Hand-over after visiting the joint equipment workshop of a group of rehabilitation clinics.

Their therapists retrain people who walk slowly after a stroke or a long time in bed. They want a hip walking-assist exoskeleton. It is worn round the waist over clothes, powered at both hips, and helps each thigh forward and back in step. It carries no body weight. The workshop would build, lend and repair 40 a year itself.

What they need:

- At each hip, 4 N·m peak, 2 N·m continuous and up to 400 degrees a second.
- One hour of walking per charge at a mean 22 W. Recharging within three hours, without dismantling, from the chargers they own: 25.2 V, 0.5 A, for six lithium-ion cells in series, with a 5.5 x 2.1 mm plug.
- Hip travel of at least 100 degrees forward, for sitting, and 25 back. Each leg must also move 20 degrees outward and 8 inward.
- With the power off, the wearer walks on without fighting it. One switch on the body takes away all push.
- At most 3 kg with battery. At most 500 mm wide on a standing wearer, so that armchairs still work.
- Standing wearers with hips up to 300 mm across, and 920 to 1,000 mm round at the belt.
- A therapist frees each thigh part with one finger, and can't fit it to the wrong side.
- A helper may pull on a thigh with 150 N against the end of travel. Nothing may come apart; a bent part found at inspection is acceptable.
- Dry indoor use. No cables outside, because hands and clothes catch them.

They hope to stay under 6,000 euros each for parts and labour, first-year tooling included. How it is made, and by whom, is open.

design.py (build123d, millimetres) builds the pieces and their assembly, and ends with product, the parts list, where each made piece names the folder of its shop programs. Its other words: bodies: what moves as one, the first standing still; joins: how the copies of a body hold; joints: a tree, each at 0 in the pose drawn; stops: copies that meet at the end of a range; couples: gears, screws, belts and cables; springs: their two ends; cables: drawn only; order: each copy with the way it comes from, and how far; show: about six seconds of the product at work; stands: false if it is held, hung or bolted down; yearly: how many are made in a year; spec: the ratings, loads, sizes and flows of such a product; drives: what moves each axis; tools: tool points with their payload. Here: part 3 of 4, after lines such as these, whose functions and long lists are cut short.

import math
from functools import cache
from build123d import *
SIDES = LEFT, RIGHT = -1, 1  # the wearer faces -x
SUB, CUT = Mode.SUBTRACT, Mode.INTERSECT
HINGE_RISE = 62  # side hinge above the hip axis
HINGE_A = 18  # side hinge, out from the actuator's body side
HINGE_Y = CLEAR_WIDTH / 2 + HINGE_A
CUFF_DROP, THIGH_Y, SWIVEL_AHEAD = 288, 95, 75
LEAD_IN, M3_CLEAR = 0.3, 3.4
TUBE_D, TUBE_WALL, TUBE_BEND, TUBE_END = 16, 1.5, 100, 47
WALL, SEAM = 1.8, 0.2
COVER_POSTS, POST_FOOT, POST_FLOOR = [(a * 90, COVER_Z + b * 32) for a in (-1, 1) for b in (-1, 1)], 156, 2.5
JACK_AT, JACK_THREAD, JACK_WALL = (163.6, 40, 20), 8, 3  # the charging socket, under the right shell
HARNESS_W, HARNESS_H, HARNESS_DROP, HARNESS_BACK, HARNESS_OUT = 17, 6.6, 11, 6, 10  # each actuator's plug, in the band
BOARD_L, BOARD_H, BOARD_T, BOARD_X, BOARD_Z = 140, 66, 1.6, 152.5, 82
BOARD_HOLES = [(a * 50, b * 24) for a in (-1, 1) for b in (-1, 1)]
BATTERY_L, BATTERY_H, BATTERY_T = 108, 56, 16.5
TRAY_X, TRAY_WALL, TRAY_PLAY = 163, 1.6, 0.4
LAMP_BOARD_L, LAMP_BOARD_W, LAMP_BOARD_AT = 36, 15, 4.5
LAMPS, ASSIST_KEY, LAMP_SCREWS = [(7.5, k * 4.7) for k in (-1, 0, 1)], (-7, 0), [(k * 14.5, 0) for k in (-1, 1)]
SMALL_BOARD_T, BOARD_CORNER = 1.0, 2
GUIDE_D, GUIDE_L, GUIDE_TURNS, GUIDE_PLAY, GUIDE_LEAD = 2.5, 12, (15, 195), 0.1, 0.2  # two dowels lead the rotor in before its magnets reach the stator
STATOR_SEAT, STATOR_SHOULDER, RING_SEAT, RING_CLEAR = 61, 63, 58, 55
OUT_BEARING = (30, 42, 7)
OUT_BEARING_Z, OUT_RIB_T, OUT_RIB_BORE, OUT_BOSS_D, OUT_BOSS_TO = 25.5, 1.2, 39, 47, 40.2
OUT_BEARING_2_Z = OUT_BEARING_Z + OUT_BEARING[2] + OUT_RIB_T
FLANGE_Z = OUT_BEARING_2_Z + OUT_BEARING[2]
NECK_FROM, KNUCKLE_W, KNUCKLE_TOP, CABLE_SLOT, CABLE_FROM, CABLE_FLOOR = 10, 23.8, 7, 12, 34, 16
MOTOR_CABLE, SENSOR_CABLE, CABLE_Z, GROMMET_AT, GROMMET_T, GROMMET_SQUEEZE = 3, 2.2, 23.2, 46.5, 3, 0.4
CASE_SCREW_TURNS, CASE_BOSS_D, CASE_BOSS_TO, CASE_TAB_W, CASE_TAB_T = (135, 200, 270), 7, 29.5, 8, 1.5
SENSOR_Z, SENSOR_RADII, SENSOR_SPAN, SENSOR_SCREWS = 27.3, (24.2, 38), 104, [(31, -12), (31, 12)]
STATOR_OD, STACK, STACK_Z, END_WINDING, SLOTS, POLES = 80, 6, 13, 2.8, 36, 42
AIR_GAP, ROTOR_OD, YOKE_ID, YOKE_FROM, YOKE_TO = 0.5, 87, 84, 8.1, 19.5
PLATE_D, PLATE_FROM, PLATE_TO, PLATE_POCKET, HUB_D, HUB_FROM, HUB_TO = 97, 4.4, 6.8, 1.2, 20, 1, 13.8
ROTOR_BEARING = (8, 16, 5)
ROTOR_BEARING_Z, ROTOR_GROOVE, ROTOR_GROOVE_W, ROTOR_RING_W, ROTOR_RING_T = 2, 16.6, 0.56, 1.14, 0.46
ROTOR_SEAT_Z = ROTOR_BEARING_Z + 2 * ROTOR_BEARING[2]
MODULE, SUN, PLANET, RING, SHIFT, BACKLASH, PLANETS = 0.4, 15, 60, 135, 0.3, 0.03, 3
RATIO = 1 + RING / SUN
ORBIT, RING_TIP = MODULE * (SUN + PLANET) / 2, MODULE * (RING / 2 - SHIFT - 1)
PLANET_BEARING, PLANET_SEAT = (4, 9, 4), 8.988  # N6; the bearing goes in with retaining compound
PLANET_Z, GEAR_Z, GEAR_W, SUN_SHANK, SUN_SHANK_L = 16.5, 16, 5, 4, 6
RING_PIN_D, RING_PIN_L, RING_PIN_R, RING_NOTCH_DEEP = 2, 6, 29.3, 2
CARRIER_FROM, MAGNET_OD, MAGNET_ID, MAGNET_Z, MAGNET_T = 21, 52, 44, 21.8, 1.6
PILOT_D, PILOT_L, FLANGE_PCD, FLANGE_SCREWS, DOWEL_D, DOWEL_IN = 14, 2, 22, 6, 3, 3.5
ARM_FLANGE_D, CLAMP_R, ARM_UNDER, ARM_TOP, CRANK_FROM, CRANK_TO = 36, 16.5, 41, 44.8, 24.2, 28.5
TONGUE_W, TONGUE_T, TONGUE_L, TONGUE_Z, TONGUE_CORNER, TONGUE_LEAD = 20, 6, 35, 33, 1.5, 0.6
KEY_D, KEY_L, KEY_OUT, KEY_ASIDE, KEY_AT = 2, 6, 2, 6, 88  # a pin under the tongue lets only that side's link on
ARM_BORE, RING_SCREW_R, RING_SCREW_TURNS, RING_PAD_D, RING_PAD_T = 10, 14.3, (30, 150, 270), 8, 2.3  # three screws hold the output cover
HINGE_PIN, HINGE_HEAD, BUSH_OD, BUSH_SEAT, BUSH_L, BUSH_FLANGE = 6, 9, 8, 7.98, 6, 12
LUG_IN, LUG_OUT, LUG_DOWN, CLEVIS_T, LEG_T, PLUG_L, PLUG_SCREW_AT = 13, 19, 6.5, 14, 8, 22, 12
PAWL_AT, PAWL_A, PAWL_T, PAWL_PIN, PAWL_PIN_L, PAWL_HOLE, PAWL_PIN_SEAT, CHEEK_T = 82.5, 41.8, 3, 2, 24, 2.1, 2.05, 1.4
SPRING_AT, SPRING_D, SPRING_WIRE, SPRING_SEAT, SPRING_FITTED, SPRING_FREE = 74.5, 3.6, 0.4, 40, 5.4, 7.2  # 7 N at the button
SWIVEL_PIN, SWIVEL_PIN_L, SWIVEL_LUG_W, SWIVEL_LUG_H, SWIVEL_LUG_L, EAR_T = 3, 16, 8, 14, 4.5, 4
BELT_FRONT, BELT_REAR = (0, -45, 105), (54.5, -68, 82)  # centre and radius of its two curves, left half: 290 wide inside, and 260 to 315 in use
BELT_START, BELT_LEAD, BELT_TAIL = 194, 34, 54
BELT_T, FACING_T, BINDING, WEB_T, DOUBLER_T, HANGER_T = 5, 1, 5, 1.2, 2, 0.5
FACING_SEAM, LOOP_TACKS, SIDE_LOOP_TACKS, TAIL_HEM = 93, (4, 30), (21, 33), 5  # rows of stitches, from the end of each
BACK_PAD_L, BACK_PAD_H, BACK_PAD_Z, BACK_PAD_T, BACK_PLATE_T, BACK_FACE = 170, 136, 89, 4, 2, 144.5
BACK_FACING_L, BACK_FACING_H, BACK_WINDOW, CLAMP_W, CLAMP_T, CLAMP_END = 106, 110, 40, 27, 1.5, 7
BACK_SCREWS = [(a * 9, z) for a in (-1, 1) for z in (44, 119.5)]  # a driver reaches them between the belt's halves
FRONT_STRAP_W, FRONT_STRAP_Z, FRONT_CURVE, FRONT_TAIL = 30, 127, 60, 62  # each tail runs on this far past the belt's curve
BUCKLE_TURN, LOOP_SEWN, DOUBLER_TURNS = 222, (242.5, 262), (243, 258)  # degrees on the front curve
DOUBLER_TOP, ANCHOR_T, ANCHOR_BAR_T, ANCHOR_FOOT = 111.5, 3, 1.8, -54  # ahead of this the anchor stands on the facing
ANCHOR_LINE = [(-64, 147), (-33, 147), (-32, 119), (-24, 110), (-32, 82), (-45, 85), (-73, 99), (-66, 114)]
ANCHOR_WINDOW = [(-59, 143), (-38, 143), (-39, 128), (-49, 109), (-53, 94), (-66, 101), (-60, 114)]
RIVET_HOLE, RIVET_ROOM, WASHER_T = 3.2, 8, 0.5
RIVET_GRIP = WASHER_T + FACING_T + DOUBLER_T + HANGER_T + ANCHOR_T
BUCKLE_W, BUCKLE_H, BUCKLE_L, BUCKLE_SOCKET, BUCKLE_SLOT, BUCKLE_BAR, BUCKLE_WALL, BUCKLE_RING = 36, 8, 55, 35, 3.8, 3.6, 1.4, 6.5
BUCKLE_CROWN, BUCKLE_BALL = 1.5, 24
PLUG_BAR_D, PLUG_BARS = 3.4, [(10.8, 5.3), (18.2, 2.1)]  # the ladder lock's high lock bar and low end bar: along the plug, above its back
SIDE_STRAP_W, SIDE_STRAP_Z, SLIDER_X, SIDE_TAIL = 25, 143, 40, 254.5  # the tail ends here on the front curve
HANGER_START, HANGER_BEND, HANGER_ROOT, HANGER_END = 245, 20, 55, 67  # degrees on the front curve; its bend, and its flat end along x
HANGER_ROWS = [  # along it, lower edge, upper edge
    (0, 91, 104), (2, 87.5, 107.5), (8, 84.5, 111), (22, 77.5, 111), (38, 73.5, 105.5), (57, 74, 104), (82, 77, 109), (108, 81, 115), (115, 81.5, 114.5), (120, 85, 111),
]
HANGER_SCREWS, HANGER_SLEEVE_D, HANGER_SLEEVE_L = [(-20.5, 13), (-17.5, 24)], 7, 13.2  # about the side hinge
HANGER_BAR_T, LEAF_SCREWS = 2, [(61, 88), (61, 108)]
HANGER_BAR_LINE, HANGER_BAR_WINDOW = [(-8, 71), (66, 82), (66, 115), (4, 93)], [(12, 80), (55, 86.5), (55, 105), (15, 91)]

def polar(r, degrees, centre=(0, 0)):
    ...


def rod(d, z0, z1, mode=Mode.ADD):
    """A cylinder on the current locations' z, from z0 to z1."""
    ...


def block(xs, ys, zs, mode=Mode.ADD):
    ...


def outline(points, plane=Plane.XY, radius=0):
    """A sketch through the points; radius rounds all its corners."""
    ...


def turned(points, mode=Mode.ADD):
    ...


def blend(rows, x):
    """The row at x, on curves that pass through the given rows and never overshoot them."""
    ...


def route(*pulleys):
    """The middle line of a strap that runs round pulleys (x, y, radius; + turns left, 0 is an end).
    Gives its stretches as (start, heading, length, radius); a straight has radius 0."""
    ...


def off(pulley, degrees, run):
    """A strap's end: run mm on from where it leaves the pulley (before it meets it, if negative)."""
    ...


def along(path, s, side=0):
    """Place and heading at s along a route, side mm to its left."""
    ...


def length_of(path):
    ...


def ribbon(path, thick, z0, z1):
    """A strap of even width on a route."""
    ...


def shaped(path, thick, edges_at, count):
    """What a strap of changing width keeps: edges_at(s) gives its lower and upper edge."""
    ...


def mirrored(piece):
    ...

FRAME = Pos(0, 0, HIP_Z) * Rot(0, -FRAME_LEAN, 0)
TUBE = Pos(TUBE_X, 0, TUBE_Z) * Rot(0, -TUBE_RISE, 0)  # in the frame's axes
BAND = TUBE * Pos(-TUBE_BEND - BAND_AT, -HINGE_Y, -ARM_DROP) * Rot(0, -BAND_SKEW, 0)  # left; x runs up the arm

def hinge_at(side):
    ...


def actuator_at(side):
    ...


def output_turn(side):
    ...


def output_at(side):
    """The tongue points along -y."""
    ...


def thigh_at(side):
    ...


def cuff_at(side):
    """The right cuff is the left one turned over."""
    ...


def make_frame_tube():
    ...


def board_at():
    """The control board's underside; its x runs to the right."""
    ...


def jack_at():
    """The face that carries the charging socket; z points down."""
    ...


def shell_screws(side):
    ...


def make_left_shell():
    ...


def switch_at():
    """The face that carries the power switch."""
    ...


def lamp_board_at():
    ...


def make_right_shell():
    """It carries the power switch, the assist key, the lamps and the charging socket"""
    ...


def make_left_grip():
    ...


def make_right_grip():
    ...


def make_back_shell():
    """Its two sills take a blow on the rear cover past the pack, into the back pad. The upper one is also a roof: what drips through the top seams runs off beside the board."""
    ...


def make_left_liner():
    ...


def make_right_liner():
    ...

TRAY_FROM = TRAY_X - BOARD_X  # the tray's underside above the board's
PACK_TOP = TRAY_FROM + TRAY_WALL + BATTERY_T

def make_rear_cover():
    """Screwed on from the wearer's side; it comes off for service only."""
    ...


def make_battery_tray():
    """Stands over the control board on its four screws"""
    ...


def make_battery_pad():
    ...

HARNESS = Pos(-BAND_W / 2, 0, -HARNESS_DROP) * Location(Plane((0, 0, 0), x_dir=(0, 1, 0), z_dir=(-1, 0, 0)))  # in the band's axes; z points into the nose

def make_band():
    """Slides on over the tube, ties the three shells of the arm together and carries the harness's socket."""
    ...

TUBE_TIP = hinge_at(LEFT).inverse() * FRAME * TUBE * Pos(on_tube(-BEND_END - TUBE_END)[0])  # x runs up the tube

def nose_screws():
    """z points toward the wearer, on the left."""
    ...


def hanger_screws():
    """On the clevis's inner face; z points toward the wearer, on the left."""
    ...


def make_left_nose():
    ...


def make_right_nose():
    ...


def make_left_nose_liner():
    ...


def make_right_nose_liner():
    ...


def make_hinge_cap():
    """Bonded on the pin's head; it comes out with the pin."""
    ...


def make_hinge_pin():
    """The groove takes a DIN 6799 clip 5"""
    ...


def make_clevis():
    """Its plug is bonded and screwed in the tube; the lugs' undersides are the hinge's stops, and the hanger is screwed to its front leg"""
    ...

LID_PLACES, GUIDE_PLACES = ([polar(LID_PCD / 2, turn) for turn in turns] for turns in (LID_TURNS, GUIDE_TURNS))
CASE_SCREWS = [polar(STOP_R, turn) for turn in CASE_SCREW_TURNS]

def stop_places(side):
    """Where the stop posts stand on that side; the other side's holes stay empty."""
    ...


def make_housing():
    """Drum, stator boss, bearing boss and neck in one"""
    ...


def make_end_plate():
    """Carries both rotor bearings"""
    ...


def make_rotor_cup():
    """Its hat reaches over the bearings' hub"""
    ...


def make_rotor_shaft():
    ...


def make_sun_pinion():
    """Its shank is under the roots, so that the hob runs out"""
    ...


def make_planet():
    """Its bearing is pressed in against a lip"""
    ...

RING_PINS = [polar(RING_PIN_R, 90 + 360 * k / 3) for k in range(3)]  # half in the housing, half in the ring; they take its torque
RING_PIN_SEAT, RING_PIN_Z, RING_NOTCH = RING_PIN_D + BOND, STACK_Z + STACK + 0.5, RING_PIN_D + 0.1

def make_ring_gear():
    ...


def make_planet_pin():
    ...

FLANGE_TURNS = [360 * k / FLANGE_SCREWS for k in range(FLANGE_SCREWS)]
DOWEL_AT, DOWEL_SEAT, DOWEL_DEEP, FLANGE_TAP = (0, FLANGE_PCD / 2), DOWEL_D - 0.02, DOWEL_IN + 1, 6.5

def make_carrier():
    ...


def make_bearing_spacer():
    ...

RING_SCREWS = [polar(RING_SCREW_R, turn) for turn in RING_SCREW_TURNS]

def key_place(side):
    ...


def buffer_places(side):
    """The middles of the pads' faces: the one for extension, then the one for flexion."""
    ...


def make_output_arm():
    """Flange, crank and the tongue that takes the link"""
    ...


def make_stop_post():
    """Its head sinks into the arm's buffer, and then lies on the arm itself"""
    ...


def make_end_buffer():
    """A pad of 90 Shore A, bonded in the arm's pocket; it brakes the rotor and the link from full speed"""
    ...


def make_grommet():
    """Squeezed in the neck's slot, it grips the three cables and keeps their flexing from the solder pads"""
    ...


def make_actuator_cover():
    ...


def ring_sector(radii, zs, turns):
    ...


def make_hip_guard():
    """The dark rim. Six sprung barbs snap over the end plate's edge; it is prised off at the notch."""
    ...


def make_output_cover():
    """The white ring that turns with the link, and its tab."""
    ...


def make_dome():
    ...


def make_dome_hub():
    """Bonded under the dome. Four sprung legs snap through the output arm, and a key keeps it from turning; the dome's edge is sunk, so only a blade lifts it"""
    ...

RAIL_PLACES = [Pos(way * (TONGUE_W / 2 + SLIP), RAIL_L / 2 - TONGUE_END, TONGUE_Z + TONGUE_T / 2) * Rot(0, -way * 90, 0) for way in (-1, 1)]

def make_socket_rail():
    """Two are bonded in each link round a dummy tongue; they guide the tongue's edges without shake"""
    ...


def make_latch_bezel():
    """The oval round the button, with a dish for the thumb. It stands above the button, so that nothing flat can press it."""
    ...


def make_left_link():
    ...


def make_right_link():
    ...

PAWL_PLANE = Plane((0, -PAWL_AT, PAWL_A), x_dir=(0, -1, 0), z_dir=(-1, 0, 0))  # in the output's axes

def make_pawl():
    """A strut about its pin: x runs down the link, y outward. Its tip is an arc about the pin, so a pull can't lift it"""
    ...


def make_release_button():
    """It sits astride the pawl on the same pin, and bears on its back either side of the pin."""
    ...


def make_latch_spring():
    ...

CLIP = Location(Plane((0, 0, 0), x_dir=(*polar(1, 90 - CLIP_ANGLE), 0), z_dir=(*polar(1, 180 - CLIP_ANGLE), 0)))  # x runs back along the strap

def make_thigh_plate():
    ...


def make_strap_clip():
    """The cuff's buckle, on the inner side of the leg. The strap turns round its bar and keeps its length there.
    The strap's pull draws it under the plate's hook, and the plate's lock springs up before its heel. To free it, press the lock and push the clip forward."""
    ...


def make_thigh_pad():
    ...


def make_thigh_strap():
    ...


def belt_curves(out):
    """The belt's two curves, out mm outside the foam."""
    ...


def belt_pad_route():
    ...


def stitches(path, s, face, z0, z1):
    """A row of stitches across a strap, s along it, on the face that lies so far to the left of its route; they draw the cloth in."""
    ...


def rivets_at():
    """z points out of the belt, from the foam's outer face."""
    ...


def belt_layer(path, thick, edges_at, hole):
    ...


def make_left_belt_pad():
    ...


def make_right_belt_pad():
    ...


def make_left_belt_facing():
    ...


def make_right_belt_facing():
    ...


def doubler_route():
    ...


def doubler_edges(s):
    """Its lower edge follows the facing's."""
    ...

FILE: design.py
@cache
def make_left_belt_doubler():
    """Heavy webbing, sewn all round to the facing: it takes the rivets' pull"""
    return belt_layer(doubler_route(), DOUBLER_T, doubler_edges, RIVET_HOLE)


def make_right_belt_doubler():
    return mirrored(make_left_belt_doubler())


ON_FACING, LAYER = FACING_T + WEB_T / 2, WEB_T + 0.1
ANCHOR_FROM = BELT_FRONT[2] + FACING_T + DOUBLER_T + HANGER_T
BUCKLE_BACK = BELT_FRONT[2] + FACING_T
BUCKLE = Location(Plane((*polar(BUCKLE_BACK, BUCKLE_TURN, BELT_FRONT), 0), x_dir=(*polar(1, BUCKLE_TURN - 90), 0), z_dir=(*polar(1, BUCKLE_TURN), 0))) * Pos(BUCKLE_SOCKET - BUCKLE_L / 2, 0, 0)
SOCKET_BAR, PLUG_LOCK_BAR, PLUG_END_BAR = (tuple((BUCKLE * Pos(x, 0, z)).position)[:2] for x, z in ((BUCKLE_BAR / 2 - BUCKLE_SOCKET, BUCKLE_H / 2), *PLUG_BARS))
BUCKLE_FOLD, PLUG_FOLD, LOOP_BEND = 3.3, (PLUG_BAR_D + WEB_T) / 2, 6


def reverse(pulley):
    """The same pulley for a strap that runs the other way."""
    return (*pulley[:2], -pulley[2])


def belt_at(side, z):
    """The right straps and buckle are the left ones turned over."""
    return FRAME * Pos(0, 0, z) * Rot(0 if side == LEFT else 180, 0, 0)


def buckle_loop_route():
    """Round the buckle's bar. Both ends run back under the anchor and are sewn to the facing, so the belt's pull passes the rivets by."""
    under, over = belt_curves(ON_FACING)[0], belt_curves(ON_FACING + LAYER)[0]
    down, up = (polar(curve[2] + bend + 0.02, LOOP_SEWN[0], curve) for curve, bend in ((under, LOOP_BEND + LAYER), (over, LOOP_BEND)))
    return route(off(reverse(over), LOOP_SEWN[1] - 1, -2), reverse(over), (*up, LOOP_BEND), (*SOCKET_BAR, -BUCKLE_FOLD), (*down, -LOOP_BEND - LAYER), under, off(under, LOOP_SEWN[1] - 1, 2))


def make_buckle_loop():
    with BuildPart() as loop:
        add(ribbon(buckle_loop_route(), WEB_T, -FRONT_STRAP_W / 2, FRONT_STRAP_W / 2))
        for s in LOOP_TACKS:
            stitches(buckle_loop_route(), s, WEB_T / 2, 2 - FRONT_STRAP_W / 2, FRONT_STRAP_W / 2 - 2)
    return loop.part


def front_strap_route():
    """Across the belly. Each end goes round a plug's lock bar and back under its end bar, where the loaded run pinches it.
    The tails let the belt out from 890 to 1030 mm round."""
    under, over = belt_curves(ON_FACING)[0], belt_curves(ON_FACING + LAYER)[0]
    tip = along(belt_pad_route(), 0, FRONT_CURVE - BELT_T / 2 - ON_FACING)[0]
    left = [off(over, BELT_START, -FRONT_TAIL), over, (*PLUG_END_BAR, -PLUG_FOLD), (*PLUG_LOCK_BAR, PLUG_FOLD), (*PLUG_END_BAR, PLUG_FOLD + LAYER), reverse(under), (*tip, -FRONT_CURVE)]
    return route(*left, *((x, -y, r) for x, y, r in left[::-1]))


def make_front_strap():
    with BuildPart() as strap:
        add(ribbon(front_strap_route(), WEB_T, -FRONT_STRAP_W / 2, FRONT_STRAP_W / 2))
    return strap.part


SLIDER_BAR, SLIDER_PITCH = 2.6, 6.5
BELT_SIDE = BELT_FRONT[1] - BELT_FRONT[2] - FACING_T  # the facing's outside, at the left side
SLIDER_FOLD = (SLIDER_BAR + WEB_T) / 2
SLIDER_BARS = [(-SLIDER_PITCH, LAYER + WEB_T + SLIDER_BAR / 2), (0, WEB_T + SLIDER_BAR / 2), (SLIDER_PITCH, WEB_T + SLIDER_BAR / 2)]  # lip, lock bar, loop bar
LIP, LOCK_BAR, LOOP_BAR = ((SLIDER_X + x, BELT_SIDE - out) for x, out in SLIDER_BARS)


def side_strap_route():
    """Sewn on at its front end, it turns round the slider's lock bar and comes forward under the lip. A pull on the tail shortens the belt's side."""
    front, over = belt_curves(ON_FACING)[0], reverse(belt_curves(ON_FACING + 2 * LAYER)[0])
    return route(off(front, LOOP_SEWN[1] + 2, -2), front, (*LOCK_BAR, -SLIDER_FOLD), (*LIP, SLIDER_FOLD), over, off(over, SIDE_TAIL + 1, 2))


def side_loop_route():
    """It holds the slider; both its ends are sewn to the belt."""
    rear, over = belt_curves(ON_FACING)[1], reverse(belt_curves(ON_FACING + LAYER)[1])
    return route(off(over, 296, -2), over, (*LOOP_BAR, -SLIDER_FOLD), rear, off(rear, 300, 2))


def make_side_loop():
    with BuildPart() as loop:
        add(ribbon(side_loop_route(), WEB_T, -SIDE_STRAP_W / 2, SIDE_STRAP_W / 2))
        for s in SIDE_LOOP_TACKS:
            stitches(side_loop_route(), s, WEB_T / 2, 2 - SIDE_STRAP_W / 2, SIDE_STRAP_W / 2 - 2)
    return loop.part


def make_side_strap():
    with BuildPart() as strap:
        add(ribbon(side_strap_route(), WEB_T, -SIDE_STRAP_W / 2, SIDE_STRAP_W / 2))
        stitches(side_strap_route(), length_of(side_strap_route()) - TAIL_HEM, WEB_T / 2, -SIDE_STRAP_W, SIDE_STRAP_W)
    return strap.part


def make_slider():
    """A bought ladder lock: x runs along the strap, z out from the belt."""
    with BuildPart() as slider:
        with BuildSketch(Plane.XY.offset(WEB_T - 0.2)):
            with GridLocations(0, SIDE_STRAP_W + 4, 1, 2):
                RectangleRounded(2 * SLIDER_PITCH + 4, 3, 1.2)
        extrude(amount=LAYER + SLIDER_BAR + 0.4)
        with Locations(Plane.XZ), Locations(SLIDER_BARS):
            rod(SLIDER_BAR - 0.1, -SIDE_STRAP_W / 2 - 2, SIDE_STRAP_W / 2 + 2)
        (x, z), half = SLIDER_BARS[0], SIDE_STRAP_W / 2
        extrude(outline([(x, -half), (x, half), (x - 4.5, 3), (x - 4.5, -3)], Plane.XY.offset(z)), 1, dir=(0, 0, 1))  # a thumb lifts this tab to let the strap out
    return slider.part


HANGER_BAR_Y = HINGE_Y - LEG_T / 2 - HANGER_SLEEVE_L - HANGER_BAR_T  # its inner face, from the middle


def hanger_route():
    """From under the anchor back to the far end of the hanger's bar."""
    front, root = belt_curves(FACING_T + DOUBLER_T + HANGER_T / 2)[0], HANGER_T / 2 - HANGER_BAR_Y
    return route(off(front, HANGER_START, -2), front, (HANGER_ROOT, root + HANGER_BEND, HANGER_BEND), (HANGER_END, root, 0))


def hanger_edges(s):
    return blend(HANGER_ROWS, s * HANGER_ROWS[-1][0] / length_of(hanger_route()))[1:]


def hanger_eyes():
    """The left hanger's screws, under their heads."""
    return [Location(Plane((x, HANGER_T - HANGER_BAR_Y, z), z_dir=(0, 1, 0))) for x, z in LEAF_SCREWS]


def hanger_bar_eyes():
    """Where the bar sits on the two sleeves, in the frame's side view."""
    return [(at.X, at.Z) for screw in hanger_screws() for at in [(FRAME.inverse() * hinge_at(LEFT) * screw).position]]


def make_hanger_bar():
    """It carries the hanger's root back along the arm, so that the leaf is long enough to give"""
    with BuildPart() as bar:
        extrude(outline(HANGER_BAR_LINE, radius=4), HANGER_BAR_T)
        extrude(outline(HANGER_BAR_WINDOW, radius=2.5), HANGER_BAR_T, mode=SUB)
        with Locations(hanger_bar_eyes()):
            rod(RIVET_HOLE, 0, HANGER_BAR_T, SUB)
        with Locations(LEAF_SCREWS):
            rod(3, 0, HANGER_BAR_T, SUB)
    return bar.part


@cache
def make_left_hanger():
    """A spring-steel leaf on edge: stiff up and down, where the weight and the drives' reaction act, and soft across, where it follows the waist."""
    with BuildPart() as hanger:
        add(ribbon(hanger_route(), HANGER_T, 0, 200))
        add(shaped(hanger_route(), HANGER_T + 1, hanger_edges, 120), mode=CUT)
        with Locations(*rivets_at(), *hanger_eyes()):
            rod(RIVET_HOLE, -4, 4, SUB)
    return hanger.part


def make_right_hanger():
    return mirrored(make_left_hanger())


def make_hanger_sleeve():
    """It passes through the nose's liner, so that its screw clamps metal to metal"""
    with BuildPart() as sleeve:
        rod(HANGER_SLEEVE_D, 0, HANGER_SLEEVE_L)
        rod(RIVET_HOLE, 0, HANGER_SLEEVE_L, SUB)
    return sleeve.part


@cache
def make_left_anchor():
    """An open frame: its plate clamps the hanger and keeps the buckle's loop down, and the buckle's end rests on its front bar."""
    with BuildPart() as hollow:
        with Locations(BELT_FRONT[:2]):
            rod(2 * ANCHOR_FROM, 0, 200)
        block((-200, ANCHOR_FOOT), (-200, 0), (0, 200), SUB)
        with Locations(BELT_FRONT[:2]):
            rod(2 * BUCKLE_BACK, 0, 200)
    with BuildPart() as anchor:
        extrude(outline(ANCHOR_LINE, Plane.XZ, 3), 170, dir=(0, -1, 0))
        extrude(outline(ANCHOR_WINDOW, Plane.XZ, 2), 170, dir=(0, -1, 0), mode=SUB)
        with Locations(BELT_FRONT[:2]):
            rod(2 * (ANCHOR_FROM + ANCHOR_T), 0, 200, CUT)
        add(hollow.part, mode=SUB)
        with Locations((*BELT_FRONT[:2], FRONT_STRAP_Z)):
            for half, to in ((BUCKLE_W / 2 + 0.5, LOOP_SEWN[0] - 5), (FRONT_STRAP_W / 2 + 0.5, LOOP_SEWN[0] - 2)):
                add(ring_sector((BUCKLE_BACK + ANCHOR_BAR_T, BUCKLE_BACK + BUCKLE_H), (-half, half), (BUCKLE_TURN, to)), mode=SUB)
        with Locations(rivets_at()):
            rod(RIVET_HOLE, 0, 10, SUB)
    return anchor.part


def make_right_anchor():
    return mirrored(make_left_anchor())


def make_back_plate():
    with BuildPart() as plate:
        with BuildSketch():
            RectangleRounded(BACK_PAD_L - 12, BACK_PAD_H - 12, 28)
            with Locations((0, -7)):
                SlotOverall(56, 22, rotation=90, mode=SUB)
            with Locations([(side * y, 0) for side in SIDES for y in (32, 57)]):
                SlotOverall(76, 14, rotation=90, mode=SUB)
            with Locations([(y, z - BACK_PAD_Z) for y, z in BACK_SCREWS]):
                Circle(1.6, mode=SUB)
        extrude(amount=BACK_PLATE_T)
    return plate.part


def make_back_pad():
    with BuildPart() as pad:
        with BuildSketch():
            RectangleRounded(BACK_PAD_L, BACK_PAD_H, 34)
            RectangleRounded(BACK_WINDOW, BACK_FACING_H + 3, 2, mode=SUB)  # the facing is clamped to the plate here
        extrude(amount=BACK_PAD_T)
    return pad.part


def back_screws_at():
    """z points toward the wearer, from the back plate's face."""
    return [Location(Plane.YZ.offset(BACK_FACE - BACK_PLATE_T)) * Pos(*at) * Rot(180, 0, 0) for at in BACK_SCREWS]


def back_facing_route():
    """Over the back pad, and down through its window on to the plate."""
    low, high, bend = BACK_FACE - BACK_PLATE_T - FACING_T / 2, BACK_FACE - BACK_PLATE_T - BACK_PAD_T - FACING_T / 2, 1.8
    left = [(high, -BACK_FACING_L / 2, 0), (high + bend, 1 - BACK_WINDOW / 2, -bend), (low - bend, -CLAMP_W / 2 - 1, bend)]
    return route(*left, *((x, -y, r) for x, y, r in left[::-1]))


def make_back_facing():
    """The cloth that closes the belt behind: both facings are sewn to it, and it is clamped to the frame"""
    with BuildPart() as facing:
        add(ribbon(back_facing_route(), FACING_T, BACK_PAD_Z - BACK_FACING_H / 2, BACK_PAD_Z + BACK_FACING_H / 2))
        with Locations(back_screws_at()):
            rod(RIVET_HOLE, -1, 2, SUB)
    return facing.part


def make_belt_clamp():
    low, high = BACK_SCREWS[0][1], BACK_SCREWS[-1][1]
    with BuildPart() as clamp:
        with BuildSketch():
            with Locations((0, (low + high) / 2)):
                RectangleRounded(CLAMP_W, high - low + 2 * CLAMP_END, 4)
            with Locations(BACK_SCREWS):
                Circle(RIVET_HOLE / 2, mode=SUB)
        extrude(amount=CLAMP_T)
    return clamp.part


# ======== Circuit boards


def bare_board(length, width, thick, holes, d):
    with BuildPart() as board:
        with BuildSketch():
            RectangleRounded(length, width, BOARD_CORNER)
            with Locations(holes):
                Circle(d / 2, mode=SUB)
        extrude(amount=thick)
    return board.part


def make_control_board():
    return bare_board(BOARD_L, BOARD_H, BOARD_T, BOARD_HOLES, 3.2)


def make_angle_board():
    """An arc round the bearings' boss."""
    with BuildPart() as board:
        add(ring_sector(SENSOR_RADII, (0, SMALL_BOARD_T), (-SENSOR_SPAN / 2, SENSOR_SPAN / 2)))
        fillet(board.edges().filter_by(Axis.Z), BOARD_CORNER / 2)
        with Locations(SENSOR_SCREWS):
            rod(2.2, 0, SMALL_BOARD_T, SUB)
    return board.part


def make_lamp_board():
    return bare_board(LAMP_BOARD_L, LAMP_BOARD_W, SMALL_BOARD_T, LAMP_SCREWS, 2.4)


# ======== Bought parts


def make_battery():
    with BuildPart() as pack:
        with BuildSketch():
            RectangleRounded(BATTERY_L, BATTERY_H, 3)
        extrude(amount=BATTERY_T)
        fillet(pack.edges().group_by(Axis.Z)[-1], 2)
    return pack.part


def make_power_switch():
    with BuildPart() as switch:
        block((-10.5, 10.5), (-7.5, 7.5), (0, 2))
        block((-9.5, 9.5), (-6.35, 6.35), (-11, 0))
        extrude(outline([(-8.3, 2), (8.3, 2), (8.3, 5.1), (0, 3.4), (-8.3, 3.1)], Plane.XZ), 5, both=True)
        with Locations((-3.5, 0), (3.5, 0)):
            block((-0.4, 0.4), (-2.4, 2.4), (-17.1, -11))
    return switch.part


def make_charging_socket():
    with BuildPart() as jack:
        turned([(2.9, 2), (5, 2), (5, 0), (JACK_THREAD / 2, 0), (JACK_THREAD / 2, -8), (3.25, -8), (3.25, -13), (0, -13), (0, 1), (1, 1, 0.3), (1, -8), (2.9, -8)])
    return jack.part


def make_socket_nut():  # ISO 4035 M8 x 1
    with BuildPart() as nut:
        with BuildSketch():
            RegularPolygon(13 / 2, 6, major_radius=False)
        extrude(amount=4)
        turned([(JACK_THREAD / 2, 0), (7.6, 0, 1.1), (7.6, 4, 1.1), (JACK_THREAD / 2, 4)], CUT)
    return nut.part


def make_harness_socket():
    """It snaps into a panel, whose face is z = 0."""
    wide, high = HARNESS_W / 2, HARNESS_H / 2
    with BuildPart() as socket:
        block((-wide, wide), (-high, high), (-HARNESS_BACK, 5))
        block((-wide - 0.9, wide + 0.9), (-high, high), (-WALL - 1, -WALL))
        for way in (-1, 1):
            extrude(outline([(way * (wide - 0.5), 0), (way * (wide + 0.6), 0), (way * (wide - 0.5), 4.5)], Plane.XZ), 1.5, both=True)
        block((0.9 - wide, wide - 0.9), (0.9 - high, high - 0.9), (-1, 5), SUB)
        block((-2, 2), (0, high), (1.5, 3.5), SUB)  # the plug's latch catches here
    return socket.part


def make_harness_plug():
    wide, high = HARNESS_W / 2 - 1, HARNESS_H / 2 - 1
    with BuildPart() as plug:
        block((-wide, wide), (-high, high), (-1, HARNESS_OUT))
        extrude(outline([(high, 1.7), (high + 0.6, 3.45), (high, 3.45)], Plane.YZ), 1.8, both=True)
    return plug.part


STATOR_BACK, TOOTH_W, COIL_W, COIL_FROM, COIL_TO, HALL_Z = 32.2, 2.4, 5.2, 32.6, 39, 22


def make_stator():
    with BuildPart() as stator:
        with BuildSketch(Plane.XY.offset(STACK_Z)):
            Circle(STATOR_OD / 2)
            Circle(COIL_TO, mode=SUB)
            with Locations(Rot(0, 0, 180 / SLOTS)), PolarLocations(STATOR_OD / 2, SLOTS):
                Rectangle(4, 1.4, mode=SUB)
            with PolarLocations((STATOR_BACK + COIL_TO) / 2, SLOTS):
                Rectangle(COIL_TO - STATOR_BACK + 0.8, TOOTH_W)
            Circle(STATOR_BACK)
            Circle(STATOR_SEAT / 2, mode=SUB)
        extrude(amount=STACK)
    return stator.part


def make_windings():
    """A coil on each tooth, and the ring that joins them."""
    with BuildPart() as coil:
        with BuildSketch(Plane.YZ.offset(COIL_FROM)), Locations((0, STACK_Z + STACK / 2)):
            RectangleRounded(COIL_W, STACK + 2 * END_WINDING, 2.2)
            Rectangle(TOOTH_W, STACK, mode=SUB)
        extrude(amount=COIL_TO - COIL_FROM - 0.2)
    with BuildPart() as windings:
        turned([(COIL_FROM + 1, HALL_Z - 1), (COIL_FROM + 3, HALL_Z - 1), (COIL_FROM + 3, HALL_Z), (COIL_FROM + 1, HALL_Z)])
        with PolarLocations(0, SLOTS):
            add(coil.part)
    return windings.part


def make_hall_board():
    """Three Hall sensors over the magnets' ends, on an arc of board."""
    with BuildPart() as board:
        turned([(COIL_FROM, HALL_Z), (YOKE_ID / 2, HALL_Z), (YOKE_ID / 2, HALL_Z + 0.8), (COIL_FROM, HALL_Z + 0.8)])
        extrude(outline([(0, 0), polar(80, 55), polar(80, 125)]), 30, mode=CUT)
        with Locations([Rot(0, 0, 90 + k * 480 / POLES * 2) for k in (-1, 0, 1)]):
            block((STATOR_OD / 2, YOKE_ID / 2), (-1.5, 1.5), (HALL_Z - 1.2, HALL_Z))
    return board.part


def make_magnet_ring():
    with BuildPart() as ring:
        rod(ROTOR_OD, YOKE_FROM, YOKE_TO)
        rod(YOKE_ID, YOKE_FROM, YOKE_TO, SUB)
        with PolarLocations(0, POLES):
            block((STATOR_OD / 2 + AIR_GAP, YOKE_ID / 2 + 0.2), (-2.5, 2.5), (STACK_Z - 0.5, YOKE_TO))
    return ring.part


def bearing_ring(bore, outside, wide, edge=0.15):
    with BuildPart() as ring:
        turned([(bore / 2, 0, edge), (outside / 2, 0, edge), (outside / 2, wide, edge), (bore / 2, wide, edge)])
    return ring.part


def make_angle_magnet():
    return bearing_ring(MAGNET_ID, MAGNET_OD, MAGNET_T)


def make_rotor_bearing_inner():
    return bearing_ring(ROTOR_BEARING[0], 10.6, ROTOR_BEARING[2])


def make_rotor_bearing_outer():
    return bearing_ring(11, *ROTOR_BEARING[1:])


def make_planet_bearing_inner():
    return bearing_ring(PLANET_BEARING[0], 5.6, PLANET_BEARING[2])


def make_planet_bearing_outer():
    return bearing_ring(6, *PLANET_BEARING[1:])


BALL_PITCH, BALL_D, BALLS = sum(OUT_BEARING[:2]) / 2, 3, 22


def race(bore, outside):
    with BuildPart() as ring:
        add(bearing_ring(bore, outside, OUT_BEARING[2], 0.28))
        with Locations((0, 0, OUT_BEARING[2] / 2)):
            Torus(BALL_PITCH / 2, BALL_D * 0.52, mode=SUB)
    return ring.part


def make_output_bearing_inner():
    return race(OUT_BEARING[0], BALL_PITCH - BALL_D * 0.6)


def make_output_bearing_outer():
    """With its two shields."""
    with BuildPart() as ring:
        add(race(BALL_PITCH + BALL_D * 0.6, OUT_BEARING[1]))
        for z in (0.4, OUT_BEARING[2] - 0.7):
            turned([(r, z + up) for r, up in ((BALL_PITCH / 2 - 0.7, 0), (BALL_PITCH / 2 + 1.2, 0), (BALL_PITCH / 2 + 1.2, 0.3), (BALL_PITCH / 2 - 0.7, 0.3))])
    return ring.part


def make_output_bearing_balls():
    middle = OUT_BEARING[2] / 2
    with BuildPart() as balls:
        turned([(BALL_PITCH / 2 + a, middle + b) for a, b in ((-0.5, -0.6), (0.5, -0.6), (0.5, 1.8), (-0.5, 1.8))])
        with Locations((0, 0, middle)), PolarLocations(BALL_PITCH / 2, BALLS):
            Sphere(BALL_D / 2)
    return balls.part


def make_rotor_snap_ring():
    """A spiral ring: it has no lugs, so the rotor's hub runs through it."""
    with BuildPart() as ring:
        rod(ROTOR_GROOVE, 0, ROTOR_RING_T)
        rod(ROTOR_GROOVE - 2 * ROTOR_RING_W, 0, ROTOR_RING_T, SUB)
        block((0, ROTOR_GROOVE), (-1, 1), (0, ROTOR_RING_T), SUB)
    return ring.part


def make_hinge_bush():
    """Its flange stands on z = 0."""
    with BuildPart() as bush:
        turned([(HINGE_PIN / 2, 1 - BUSH_L), (BUSH_OD / 2, 1 - BUSH_L, LEAD_IN), (BUSH_OD / 2, 0), (BUSH_FLANGE / 2, 0), (BUSH_FLANGE / 2, 1, 0.2), (HINGE_PIN / 2, 1, LEAD_IN)])
    return bush.part


def make_hinge_clip():
    with BuildPart() as clip:
        rod(11, 0, 0.7)
        rod(5, 0, 0.7, SUB)
        extrude(outline([(-2.05, 0), (-2.05, -2), (-3.2, -6), (3.2, -6), (2.05, -2), (2.05, 0)]), 0.7, dir=(0, 0, 1), mode=SUB)
    return clip.part


def screw(d, length, head_d, head_h, key=0, point=0):
    """A round-headed screw with a socket of that key, or else a cross recess."""
    rim, tip = head_h * (0.15 if key else 0.45), (d * 0.1 if point else d * 0.38, -length)
    with BuildPart() as part:
        with BuildSketch(Plane.XZ):
            with BuildLine():
                Polyline((head_d * 0.28, head_h), (0, head_h), (0, -length), tip, (d / 2, (point or d * 0.12) - length), (d / 2, 0), (head_d / 2, 0), (head_d / 2, rim))
                RadiusArc((head_d / 2, rim), (head_d * 0.28, head_h), -head_d * 0.45)
            make_face()
        revolve(axis=Axis.Z)
        with BuildSketch(Plane.XY.offset(head_h)):
            if key:
                RegularPolygon(key / 2, 6, major_radius=False)
            else:
                Rectangle(d, d / 4)
                Rectangle(d / 4, d)
        extrude(amount=-0.65 * head_h, mode=SUB)
    return part.part


def pan_screw(length):  # ISO 7045 M2
    return screw(2, length, 4, 1.6)


def button_screw(length):  # ISO 7380 M3
    return screw(3, length, 5.7, 1.65, key=2)


def make_cover_screw():  # ISO 7380-2 M3 x 6
    with BuildPart() as part:
        add(button_screw(6))
        rod(6.9, 0, 0.6)
    return part.part


def tapping_screw(d, length):
    return screw(d, length, d * 1.9, d * 0.83, point=d * 0.8)


def dowel(d, length):  # ISO 2338
    with BuildPart() as pin:
        turned([(0, 0), (d / 2, 0, d / 10), (d / 2, length, d / 10), (0, length)])
    return pin.part


def spring_pin(d, length, wall):  # ISO 13337, as it sits in its hole
    with BuildPart() as pin:
        turned([(d / 2 - wall, 0), (d / 2, 0, wall / 2), (d / 2, length, wall / 2), (d / 2 - wall, length)])
        block((-0.06 * d, 0.06 * d), (0, d), (0, length), SUB)
    return pin.part


def make_rivet():
    with BuildPart() as rivet:
        with BuildSketch(Plane.XZ):
            with BuildLine():
                Polyline((2.65, 0), (1.5, 0), (1.5, -RIVET_GRIP), (2.65, -RIVET_GRIP))
                RadiusArc((2.65, -RIVET_GRIP), (0, -RIVET_GRIP - 1.8), 2.85)
                Line((0, -RIVET_GRIP - 1.8), (0, 1.8))
                RadiusArc((0, 1.8), (2.65, 0), 2.85)
            make_face()
        revolve(axis=Axis.Z)
    return rivet.part


def make_washer():
    with BuildPart() as washer:
        rod(7, 0, WASHER_T)
        rod(3.2, 0, WASHER_T, SUB)
    return washer.part


BUCKLE_POCKET = BUCKLE_SOCKET - 1.6 * BUCKLE_BAR - BUCKLE_SLOT


def make_buckle_socket():
    deep, ring, high, wide = BUCKLE_POCKET, BUCKLE_RING, BUCKLE_H, BUCKLE_W
    with BuildPart() as socket:
        with BuildSketch():
            with Locations((-BUCKLE_SOCKET / 2, 0)):
                RectangleRounded(BUCKLE_SOCKET, wide, 0.1 * wide)
            with Locations([(-ring - 0.45 * (deep - ring), way * wide * 0.62) for way in (-1, 1)]):  # bays where fingers reach the prongs
                Ellipse(0.42 * (deep - ring), 0.27 * wide, mode=SUB)
        extrude(amount=high)
        extrude(outline([(0, 0), (0, high), (-deep * 0.7, high), (-BUCKLE_SOCKET, 0.72 * high), (-BUCKLE_SOCKET, 0.28 * high), (-deep * 0.7, 0)], Plane.XZ), wide, both=True, mode=CUT)
        fillet(socket.faces().sort_by(Axis.Z)[-1].edges() + socket.faces().sort_by(Axis.Z)[0].edges(), 0.06 * high)
        with BuildPart():  # the domed face
            with Locations((-deep / 2 + 2, 0, high + BUCKLE_CROWN - BUCKLE_BALL)):
                Sphere(BUCKLE_BALL, rotation=(90, 0, 0))
            block((-deep, 0), (-wide, wide), (high - 0.5, 2 * high), CUT)
        block((-deep, 0), (-0.42 * wide, 0.42 * wide), (BUCKLE_WALL, high - BUCKLE_WALL), SUB)
        block((-ring - 0.86 * (deep - ring), -ring), (-wide, wide), (BUCKLE_WALL, high - BUCKLE_WALL), SUB)
        with Locations((BUCKLE_BAR + BUCKLE_SLOT / 2 - BUCKLE_SOCKET, 0)):
            Box(BUCKLE_SLOT, FRONT_STRAP_W + 1, 3 * high, mode=SUB)
    return socket.part


def make_buckle_plug():
    tip, base, ring, high, wide = BUCKLE_POCKET - 1, BUCKLE_L - BUCKLE_SOCKET, BUCKLE_RING, BUCKLE_H, BUCKLE_W
    arm, inner = 0.42 * wide - 0.2, 0.33 * wide - 0.2
    with BuildPart() as plug:
        with BuildSketch(Plane.XY.offset(BUCKLE_WALL + 0.2)):
            for way in (-1, 1):  # prongs, each with a shoulder behind the socket's mouth
                with BuildLine():
                    Polyline((1, way * inner), (1, way * arm), (-ring - 0.2, way * arm), (-ring - 0.2, way * wide / 2))
                    Spline((-ring - 0.2, way * wide / 2), (-(ring + tip) / 2, way * 0.47 * wide), (-tip, way * 0.24 * wide))
                    Polyline((-tip, way * 0.24 * wide), (-tip, way * 0.17 * wide), (-(ring + tip) / 2, way * inner), (1, way * inner))
                make_face()
            with Locations((1 - tip * 0.42, 0)):
                Rectangle(tip * 0.84, 0.12 * wide)
        extrude(amount=high - 2 * BUCKLE_WALL - 0.4)
        extrude(outline([(0.1, 0), (0.1, high), (0.2 * base, high), (base, 0.7 * high), (base, 0)], Plane.XZ), wide / 2, both=True)
        fillet(plug.edges().group_by(Axis.X)[-1].filter_by(Axis.Z), 0.1 * wide)
        block((PLUG_BARS[0][0] - PLUG_BAR_D / 2 - BUCKLE_SLOT, base), (-FRONT_STRAP_W / 2 - 0.5, FRONT_STRAP_W / 2 + 0.5), (0, high), SUB)
        with Locations(Plane.XZ), Locations(PLUG_BARS):
            rod(PLUG_BAR_D - 0.05, -FRONT_STRAP_W / 2 - 1, FRONT_STRAP_W / 2 + 1)
    return plug.part


# ======== Assembly

TURNED_OVER = Rot(180, 0, 0)
PLANET_TURN = 1 - RING / PLANET  # a planet's turn for one of the carrier


def planet_at(side, k):
    return output_at(side) * Pos(*polar(ORBIT, 360 * k / PLANETS))


def planet_turn(side, k):
    """Its teeth lie in the ring's gaps."""
    return (PLANET_TURN - 1) * (output_turn(side) + 360 * k / PLANETS) + 360 * k / PLANETS


def rotor_at(side):
    return actuator_at(side) * Rot(0, 0, 180 / SUN + RATIO * output_turn(side))


def along_hinge(side, x):
    return hinge_at(side) * Location(Plane.YZ.offset(x))


def bush_at(side, way):
    return actuator_at(side) * Pos(way * KNUCKLE_W / 2, HINGE_RISE, HINGE_A) * Rot(0, way * 90, 0)


def opposite(side, place):
    """A screw's place on the left, or its mirror image on the right; z is its axis."""
    at, axis = place.position, place.z_axis.direction
    return Location(Plane((at.X, -side * at.Y, at.Z), z_dir=(axis.X, -side * axis.Y, axis.Z)))


def band_at(side):
    return FRAME * BAND * Pos(0, (1 + side) * HINGE_Y, 0)


def hanger_screws_at(side):
    return [hinge_at(side) * opposite(side, at) for at in hanger_screws()]


def hanger_bar_at(side):
    return FRAME * Location(Plane.XZ.offset(-side * (HANGER_BAR_Y + HANGER_BAR_T / 2) - HANGER_BAR_T / 2))


def back_at(x):
    return FRAME * Location(Plane.YZ.offset(x))


def pawl_at(side):
    return output_at(side) * Location(PAWL_PLANE.offset(-PAWL_T / 2))


def swivel_at(side):
    return cuff_at(side) * Pos(-SWIVEL_AHEAD, 0, 0)


if __name__ == "__main__":
    housing, end_plate, rotor_cup, rotor_shaft, sun_pinion = make_housing(), make_end_plate(), make_rotor_cup(), make_rotor_shaft(), make_sun_pinion()
    planet, planet_pin, ring_gear, carrier, bearing_spacer = make_planet(), make_planet_pin(), make_ring_gear(), make_carrier(), make_bearing_spacer()
    output_arm, stop_post, end_buffer, actuator_cover = make_output_arm(), make_stop_post(), make_end_buffer(), make_actuator_cover()

    hip_guard, output_cover, dome, angle_board, angle_magnet = make_hip_guard(), make_output_cover(), make_dome(), make_angle_board(), make_angle_magnet()
    stator, windings, hall_board, magnet_ring = make_stator(), make_windings(), make_hall_board(), make_magnet_ring()
    rotor_inner, rotor_outer, rotor_snap_ring = make_rotor_bearing_inner(), make_rotor_bearing_outer(), make_rotor_snap_ring()
    planet_inner, planet_outer = make_planet_bearing_inner(), make_planet_bearing_outer()
    output_inner, output_outer, output_balls = make_output_bearing_inner(), make_output_bearing_outer(), make_output_bearing_balls()
    harness_socket, harness_plug, hanger_sleeve, socket_rail = make_harness_socket(), make_harness_plug(), make_hanger_sleeve(), make_socket_rail()
    guide_dowel, link_key, m3x4, m3x20, hanger_bar = dowel(GUIDE_D, GUIDE_L), dowel(KEY_D, KEY_L), button_screw(4), button_screw(20), make_hanger_bar()
    band, clevis, hinge_pin, hinge_bush, hinge_clip, hinge_cap = make_band(), make_clevis(), make_hinge_pin(), make_hinge_bush(), make_hinge_clip(), make_hinge_cap()
    pawl, release_button, latch_spring, latch_bezel = make_pawl(), make_release_button(), make_latch_spring(), make_latch_bezel()
    thigh_plate, thigh_pad, thigh_strap, strap_clip = make_thigh_plate(), make_thigh_pad(), make_thigh_strap(), make_strap_clip()
    side_strap, slider, buckle_loop, buckle_socket, buckle_plug = make_side_strap(), make_slider(), make_buckle_loop(), make_buckle_socket(), make_buckle_plug()
    rivet, washer, carrier_dowel, pawl_pin, swivel_pin = make_rivet(), make_washer(), dowel(DOWEL_D, 6), dowel(PAWL_PIN, PAWL_PIN_L), spring_pin(SWIVEL_PIN, SWIVEL_PIN_L, 0.3)
    m2x4, m2x6, m3x8, m3x12, cover_screw = pan_screw(4), pan_screw(6), button_screw(8), button_screw(12), make_cover_screw()
    ring_pin, grommet, dome_hub, side_loop = dowel(RING_PIN_D, RING_PIN_L), make_grommet(), make_dome_hub(), make_side_loop()
    st2x6, st2x9, st2x16, st3x9, st3x13 = (tapping_screw(*size) for size in ((2.2, 6.5), (2.2, 9.5), (2.2, 16), (2.9, 9.5), (2.9, 13)))
    ROTOR_BEARINGS, OUT_BEARINGS = (ROTOR_BEARING_Z, ROTOR_BEARING_Z + ROTOR_BEARING[2]), (OUT_BEARING_Z, OUT_BEARING_2_Z)
    assembly = Compound(children=[
        FRAME * make_back_shell(),  # Back shell-1
        FRAME * TUBE * make_frame_tube(),  # Frame tube-1
        FRAME * make_left_liner(),  # Left liner-1
        FRAME * make_right_liner(),  # Right liner-1
        FRAME * make_left_shell(),  # Left shell-1
        FRAME * make_right_shell(),  # Right shell-1
        FRAME * make_left_grip(),  # Left grip-1
        FRAME * make_right_grip(),  # Right grip-1
        *[FRAME * at * Pos(0, 0, -3) * TURNED_OVER * st2x9 for s in SIDES for at in shell_screws(s)],  # Shell screw
        FRAME * board_at() * make_control_board(),  # Control board-1
        FRAME * board_at() * make_battery_tray(),  # Battery tray-1
        *[FRAME * board_at() * Pos(*at, BOARD_T + 2.2) * st3x9 for at in BOARD_HOLES],  # Tray screw
        FRAME * board_at() * Pos(0, 0, TRAY_FROM + TRAY_WALL) * make_battery(),  # Battery-1
        FRAME * board_at() * Pos(0, 0, PACK_TOP) * make_battery_pad(),  # Battery pad-1
        FRAME * make_rear_cover(),  # Rear cover-1
        *[back_at(POST_FOOT - POST_FLOOR) * Pos(*at) * TURNED_OVER * st3x9 for at in COVER_POSTS],  # Rear cover screw
        FRAME * jack_at() * make_charging_socket(),  # Charging socket-1
        FRAME * jack_at() * Pos(0, 0, -JACK_WALL) * Rot(180, 0, 90) * make_socket_nut(),  # Socket nut-1
        FRAME * switch_at() * make_power_switch(),  # Power switch-1
        FRAME * lamp_board_at() * make_lamp_board(),  # Lamp board-1
        *[FRAME * lamp_board_at() * Pos(*at) * TURNED_OVER * st2x6 for at in LAMP_SCREWS],  # Lamp screw
        *[band_at(s) * band for s in SIDES],  # Band
        *[band_at(s) * HARNESS * harness_socket for s in SIDES],  # Harness socket
        *[band_at(s) * HARNESS * harness_plug for s in SIDES],  # Harness plug
        *[hinge_at(s) * clevis for s in SIDES],  # Clevis
        *[hinge_at(s) * TUBE_TIP * Pos(PLUG_SCREW_AT, 0, TUBE_D / 2) * m3x12 for s in SIDES],  # Clevis screw
        *[along_hinge(s, 0) * TURNED_OVER * hinge_pin for s in SIDES],  # Hinge pin
        *[along_hinge(s, -LUG_OUT - 0.8) * Rot(0, 0, s * 90) * hinge_clip for s in SIDES],  # Hinge clip
        *[along_hinge(s, 0) * hinge_cap for s in SIDES],  # Hinge cap
        hinge_at(LEFT) * make_left_nose(),  # Left nose-1
        hinge_at(RIGHT) * make_right_nose(),  # Right nose-1
        hinge_at(LEFT) * make_left_nose_liner(),  # Left nose liner-1
        hinge_at(RIGHT) * make_right_nose_liner(),  # Right nose liner-1
        *[hinge_at(s) * opposite(s, at) * Pos(0, 0, LEG_T / 2 + 1.5) * st2x16 for s in SIDES for at in nose_screws()],  # Nose screw
        *[actuator_at(s) * housing for s in SIDES],  # Housing
        *[bush_at(s, way) * hinge_bush for s in SIDES for way in (-1, 1)],  # Hinge bush
        *[actuator_at(s) * stator for s in SIDES],  # Stator
        *[actuator_at(s) * windings for s in SIDES],  # Windings
        *[actuator_at(s) * hall_board for s in SIDES],  # Hall board
        *[actuator_at(s) * Pos(0, 0, GEAR_Z) * ring_gear for s in SIDES],  # Ring gear
        *[actuator_at(s) * Pos(*at, RING_PIN_Z) * ring_pin for s in SIDES for at in RING_PINS],  # Ring pin
        *[actuator_at(s) * Location(Plane.XZ.offset(-GROMMET_AT - GROMMET_T)) * grommet for s in SIDES],  # Grommet
        *[actuator_at(s) * Pos(0, 0, z) * output_outer for s in SIDES for z in OUT_BEARINGS],  # Output bearing outer ring
        *[actuator_at(s) * Pos(0, 0, z) * output_balls for s in SIDES for z in OUT_BEARINGS],  # Output bearing balls
        *[actuator_at(s) * Pos(0, 0, z) * output_inner for s in SIDES for z in OUT_BEARINGS],  # Output bearing inner ring
        *[actuator_at(s) * Pos(0, 0, OUT_BEARING_2_Z - OUT_RIB_T) * bearing_spacer for s in SIDES],  # Bearing spacer
        *[actuator_at(s) * Pos(0, 0, SENSOR_Z) * angle_board for s in SIDES],  # Angle board
        *[actuator_at(s) * Pos(*at, SENSOR_Z + SMALL_BOARD_T) * m2x4 for s in SIDES for at in SENSOR_SCREWS],  # Angle board screw
        *[actuator_at(s) * actuator_cover for s in SIDES],  # Actuator cover
        *[actuator_at(s) * Pos(*at, CASE_BOSS_TO + CASE_TAB_T) * cover_screw for s in SIDES for at in CASE_SCREWS],  # Cover screw
        *[actuator_at(s) * Pos(*at) * stop_post for s in SIDES for at in stop_places(s)],  # Stop post
        *[actuator_at(s) * end_plate for s in SIDES],  # End plate
        *[actuator_at(s) * Pos(*at, PLATE_FROM) * TURNED_OVER * m2x6 for s in SIDES for at in LID_PLACES],  # End plate screw
        *[actuator_at(s) * Pos(*at, PLATE_FROM - 0.2) * guide_dowel for s in SIDES for at in GUIDE_PLACES],  # Guide dowel
        *[actuator_at(s) * hip_guard for s in SIDES],  # Hip guard
        *[actuator_at(s) * Pos(0, 0, z) * rotor_outer for s in SIDES for z in ROTOR_BEARINGS],  # Rotor bearing outer ring
        *[actuator_at(s) * Pos(0, 0, z) * rotor_inner for s in SIDES for z in ROTOR_BEARINGS],  # Rotor bearing inner ring
        *[actuator_at(s) * Pos(0, 0, ROTOR_SEAT_Z) * rotor_snap_ring for s in SIDES],  # Rotor snap ring
        *[rotor_at(s) * rotor_shaft for s in SIDES],  # Rotor shaft
        *[rotor_at(s) * rotor_cup for s in SIDES],  # Rotor cup
        *[rotor_at(s) * magnet_ring for s in SIDES],  # Magnet ring
        *[rotor_at(s) * sun_pinion for s in SIDES],  # Sun pinion
        *[planet_at(s, k) * Pos(0, 0, PLANET_Z) * Rot(0, 0, planet_turn(s, k)) * planet for s in SIDES for k in range(PLANETS)],  # Planet
        *[planet_at(s, k) * Pos(0, 0, PLANET_Z) * planet_outer for s in SIDES for k in range(PLANETS)],  # Planet bearing outer ring
        *[planet_at(s, k) * Pos(0, 0, PLANET_Z) * planet_inner for s in SIDES for k in range(PLANETS)],  # Planet bearing inner ring
        *[planet_at(s, k) * planet_pin for s in SIDES for k in range(PLANETS)],  # Planet pin
        *[output_at(s) * carrier for s in SIDES],  # Carrier
        *[output_at(s) * Pos(0, 0, MAGNET_Z) * angle_magnet for s in SIDES],  # Angle magnet
        *[output_at(s) * Pos(*DOWEL_AT, FLANGE_Z - DOWEL_IN) * carrier_dowel for s in SIDES],  # Carrier dowel
        *[output_at(s) * output_arm for s in SIDES],  # Output arm
        *[output_at(s) * Pos(*key_place(s), TONGUE_Z - KEY_OUT) * link_key for s in SIDES],  # Link key
        *[output_at(s) * at * end_buffer for s in SIDES for at in buffer_places(s)],  # End buffer
        *[output_at(s) * Pos(*polar(FLANGE_PCD / 2, turn), ARM_TOP) * m3x8 for s in SIDES for turn in FLANGE_TURNS],  # Flange screw
        *[output_at(s) * output_cover for s in SIDES],  # Output cover
        *[output_at(s) * Pos(*at, ARM_TOP + RING_PAD_T) * cover_screw for s in SIDES for at in RING_SCREWS],  # Output cover screw
        *[output_at(s) * dome_hub for s in SIDES],  # Dome hub
        *[output_at(s) * dome for s in SIDES],  # Dome
        thigh_at(LEFT) * make_left_link(),  # Left link-1
        thigh_at(RIGHT) * make_right_link(),  # Right link-1
        *[output_at(s) * at * socket_rail for s in SIDES for at in RAIL_PLACES],  # Socket rail
        *[pawl_at(s) * pawl for s in SIDES],  # Pawl
        *[pawl_at(s) * Pos(0, 0, (PAWL_T - PAWL_PIN_L) / 2) * pawl_pin for s in SIDES],  # Pawl pin
        *[output_at(s) * release_button for s in SIDES],  # Release button
        *[output_at(s) * latch_bezel for s in SIDES],  # Latch bezel
        *[output_at(s) * Pos(0, -SPRING_AT, SPRING_SEAT) * latch_spring for s in SIDES],  # Latch spring
        *[swivel_at(s) * Location(Plane.XZ.offset(-SWIVEL_PIN_L / 2)) * swivel_pin for s in SIDES],  # Swivel pin
        *[cuff_at(s) * thigh_plate for s in SIDES],  # Thigh plate
        *[cuff_at(s) * CLIP * strap_clip for s in SIDES],  # Strap clip
        *[cuff_at(s) * thigh_pad for s in SIDES],  # Thigh pad
        *[cuff_at(s) * thigh_strap for s in SIDES],  # Thigh strap
        back_at(BACK_FACE - BACK_PLATE_T) * Pos(0, BACK_PAD_Z) * make_back_plate(),  # Back plate-1
        FRAME * make_back_facing(),  # Back facing-1
        back_at(BACK_FACE - BACK_PLATE_T - FACING_T - CLAMP_T) * make_belt_clamp(),  # Belt clamp-1
        *[FRAME * at * Pos(0, 0, FACING_T + CLAMP_T) * st3x13 for at in back_screws_at()],  # Back screw
        back_at(BACK_FACE - BACK_PLATE_T - BACK_PAD_T) * Pos(0, BACK_PAD_Z) * make_back_pad(),  # Back pad-1
        FRAME * make_left_belt_pad(),  # Left belt pad-1
        FRAME * make_right_belt_pad(),  # Right belt pad-1
        FRAME * make_left_belt_facing(),  # Left belt facing-1
        FRAME * make_right_belt_facing(),  # Right belt facing-1
        FRAME * make_left_belt_doubler(),  # Left belt doubler-1
        FRAME * make_right_belt_doubler(),  # Right belt doubler-1
        FRAME * make_left_hanger(),  # Left hanger-1
        FRAME * make_right_hanger(),  # Right hanger-1
        FRAME * make_left_anchor(),  # Left anchor-1
        FRAME * make_right_anchor(),  # Right anchor-1
        *[FRAME * opposite(s, at) * Pos(0, 0, RIVET_GRIP - WASHER_T) * rivet for s in SIDES for at in rivets_at()],  # Anchor rivet
        *[FRAME * opposite(s, at) * Pos(0, 0, -WASHER_T) * washer for s in SIDES for at in rivets_at()],  # Rivet washer
        *[at * hanger_sleeve for s in SIDES for at in hanger_screws_at(s)],  # Hanger sleeve
        *[hanger_bar_at(s) * hanger_bar for s in SIDES],  # Hanger bar
        *[at * Pos(0, 0, HANGER_SLEEVE_L + HANGER_BAR_T) * m3x20 for s in SIDES for at in hanger_screws_at(s)],  # Hanger screw
        *[FRAME * opposite(s, at) * m3x4 for s in SIDES for at in hanger_eyes()],  # Leaf screw
        *[belt_at(s, SIDE_STRAP_Z) * side_strap for s in SIDES],  # Side strap
        *[belt_at(s, SIDE_STRAP_Z) * side_loop for s in SIDES],  # Side loop
        *[belt_at(s, SIDE_STRAP_Z) * Pos(SLIDER_X, BELT_SIDE) * Rot(90, 0, 0) * slider for s in SIDES],  # Slider
        *[belt_at(s, FRONT_STRAP_Z) * buckle_loop for s in SIDES],  # Buckle loop
        *[belt_at(s, FRONT_STRAP_Z) * BUCKLE * buckle_socket for s in SIDES],  # Buckle socket
        *[belt_at(s, FRONT_STRAP_Z) * BUCKLE * buckle_plug for s in SIDES],  # Buckle plug
        belt_at(LEFT, FRONT_STRAP_Z) * make_front_strap(),  # Front strap-1
    ])


# ======== Product

HAND = {LEFT: "left", RIGHT: "right"}
WHITE, GREY, DARK, BLACK, ORANGE, SILVER = "#eef0f2 paint", "#7d848c paint", "#3a3c40 paint", "#18181a paint", "#f07d28 paint", "#d0d5dc paint"
ALUMINIUM, HARD_ALUMINIUM, GEAR_STEEL = "aluminium 6061-T6", "aluminium 7075-T6", "case-hardening steel 16MnCr5"
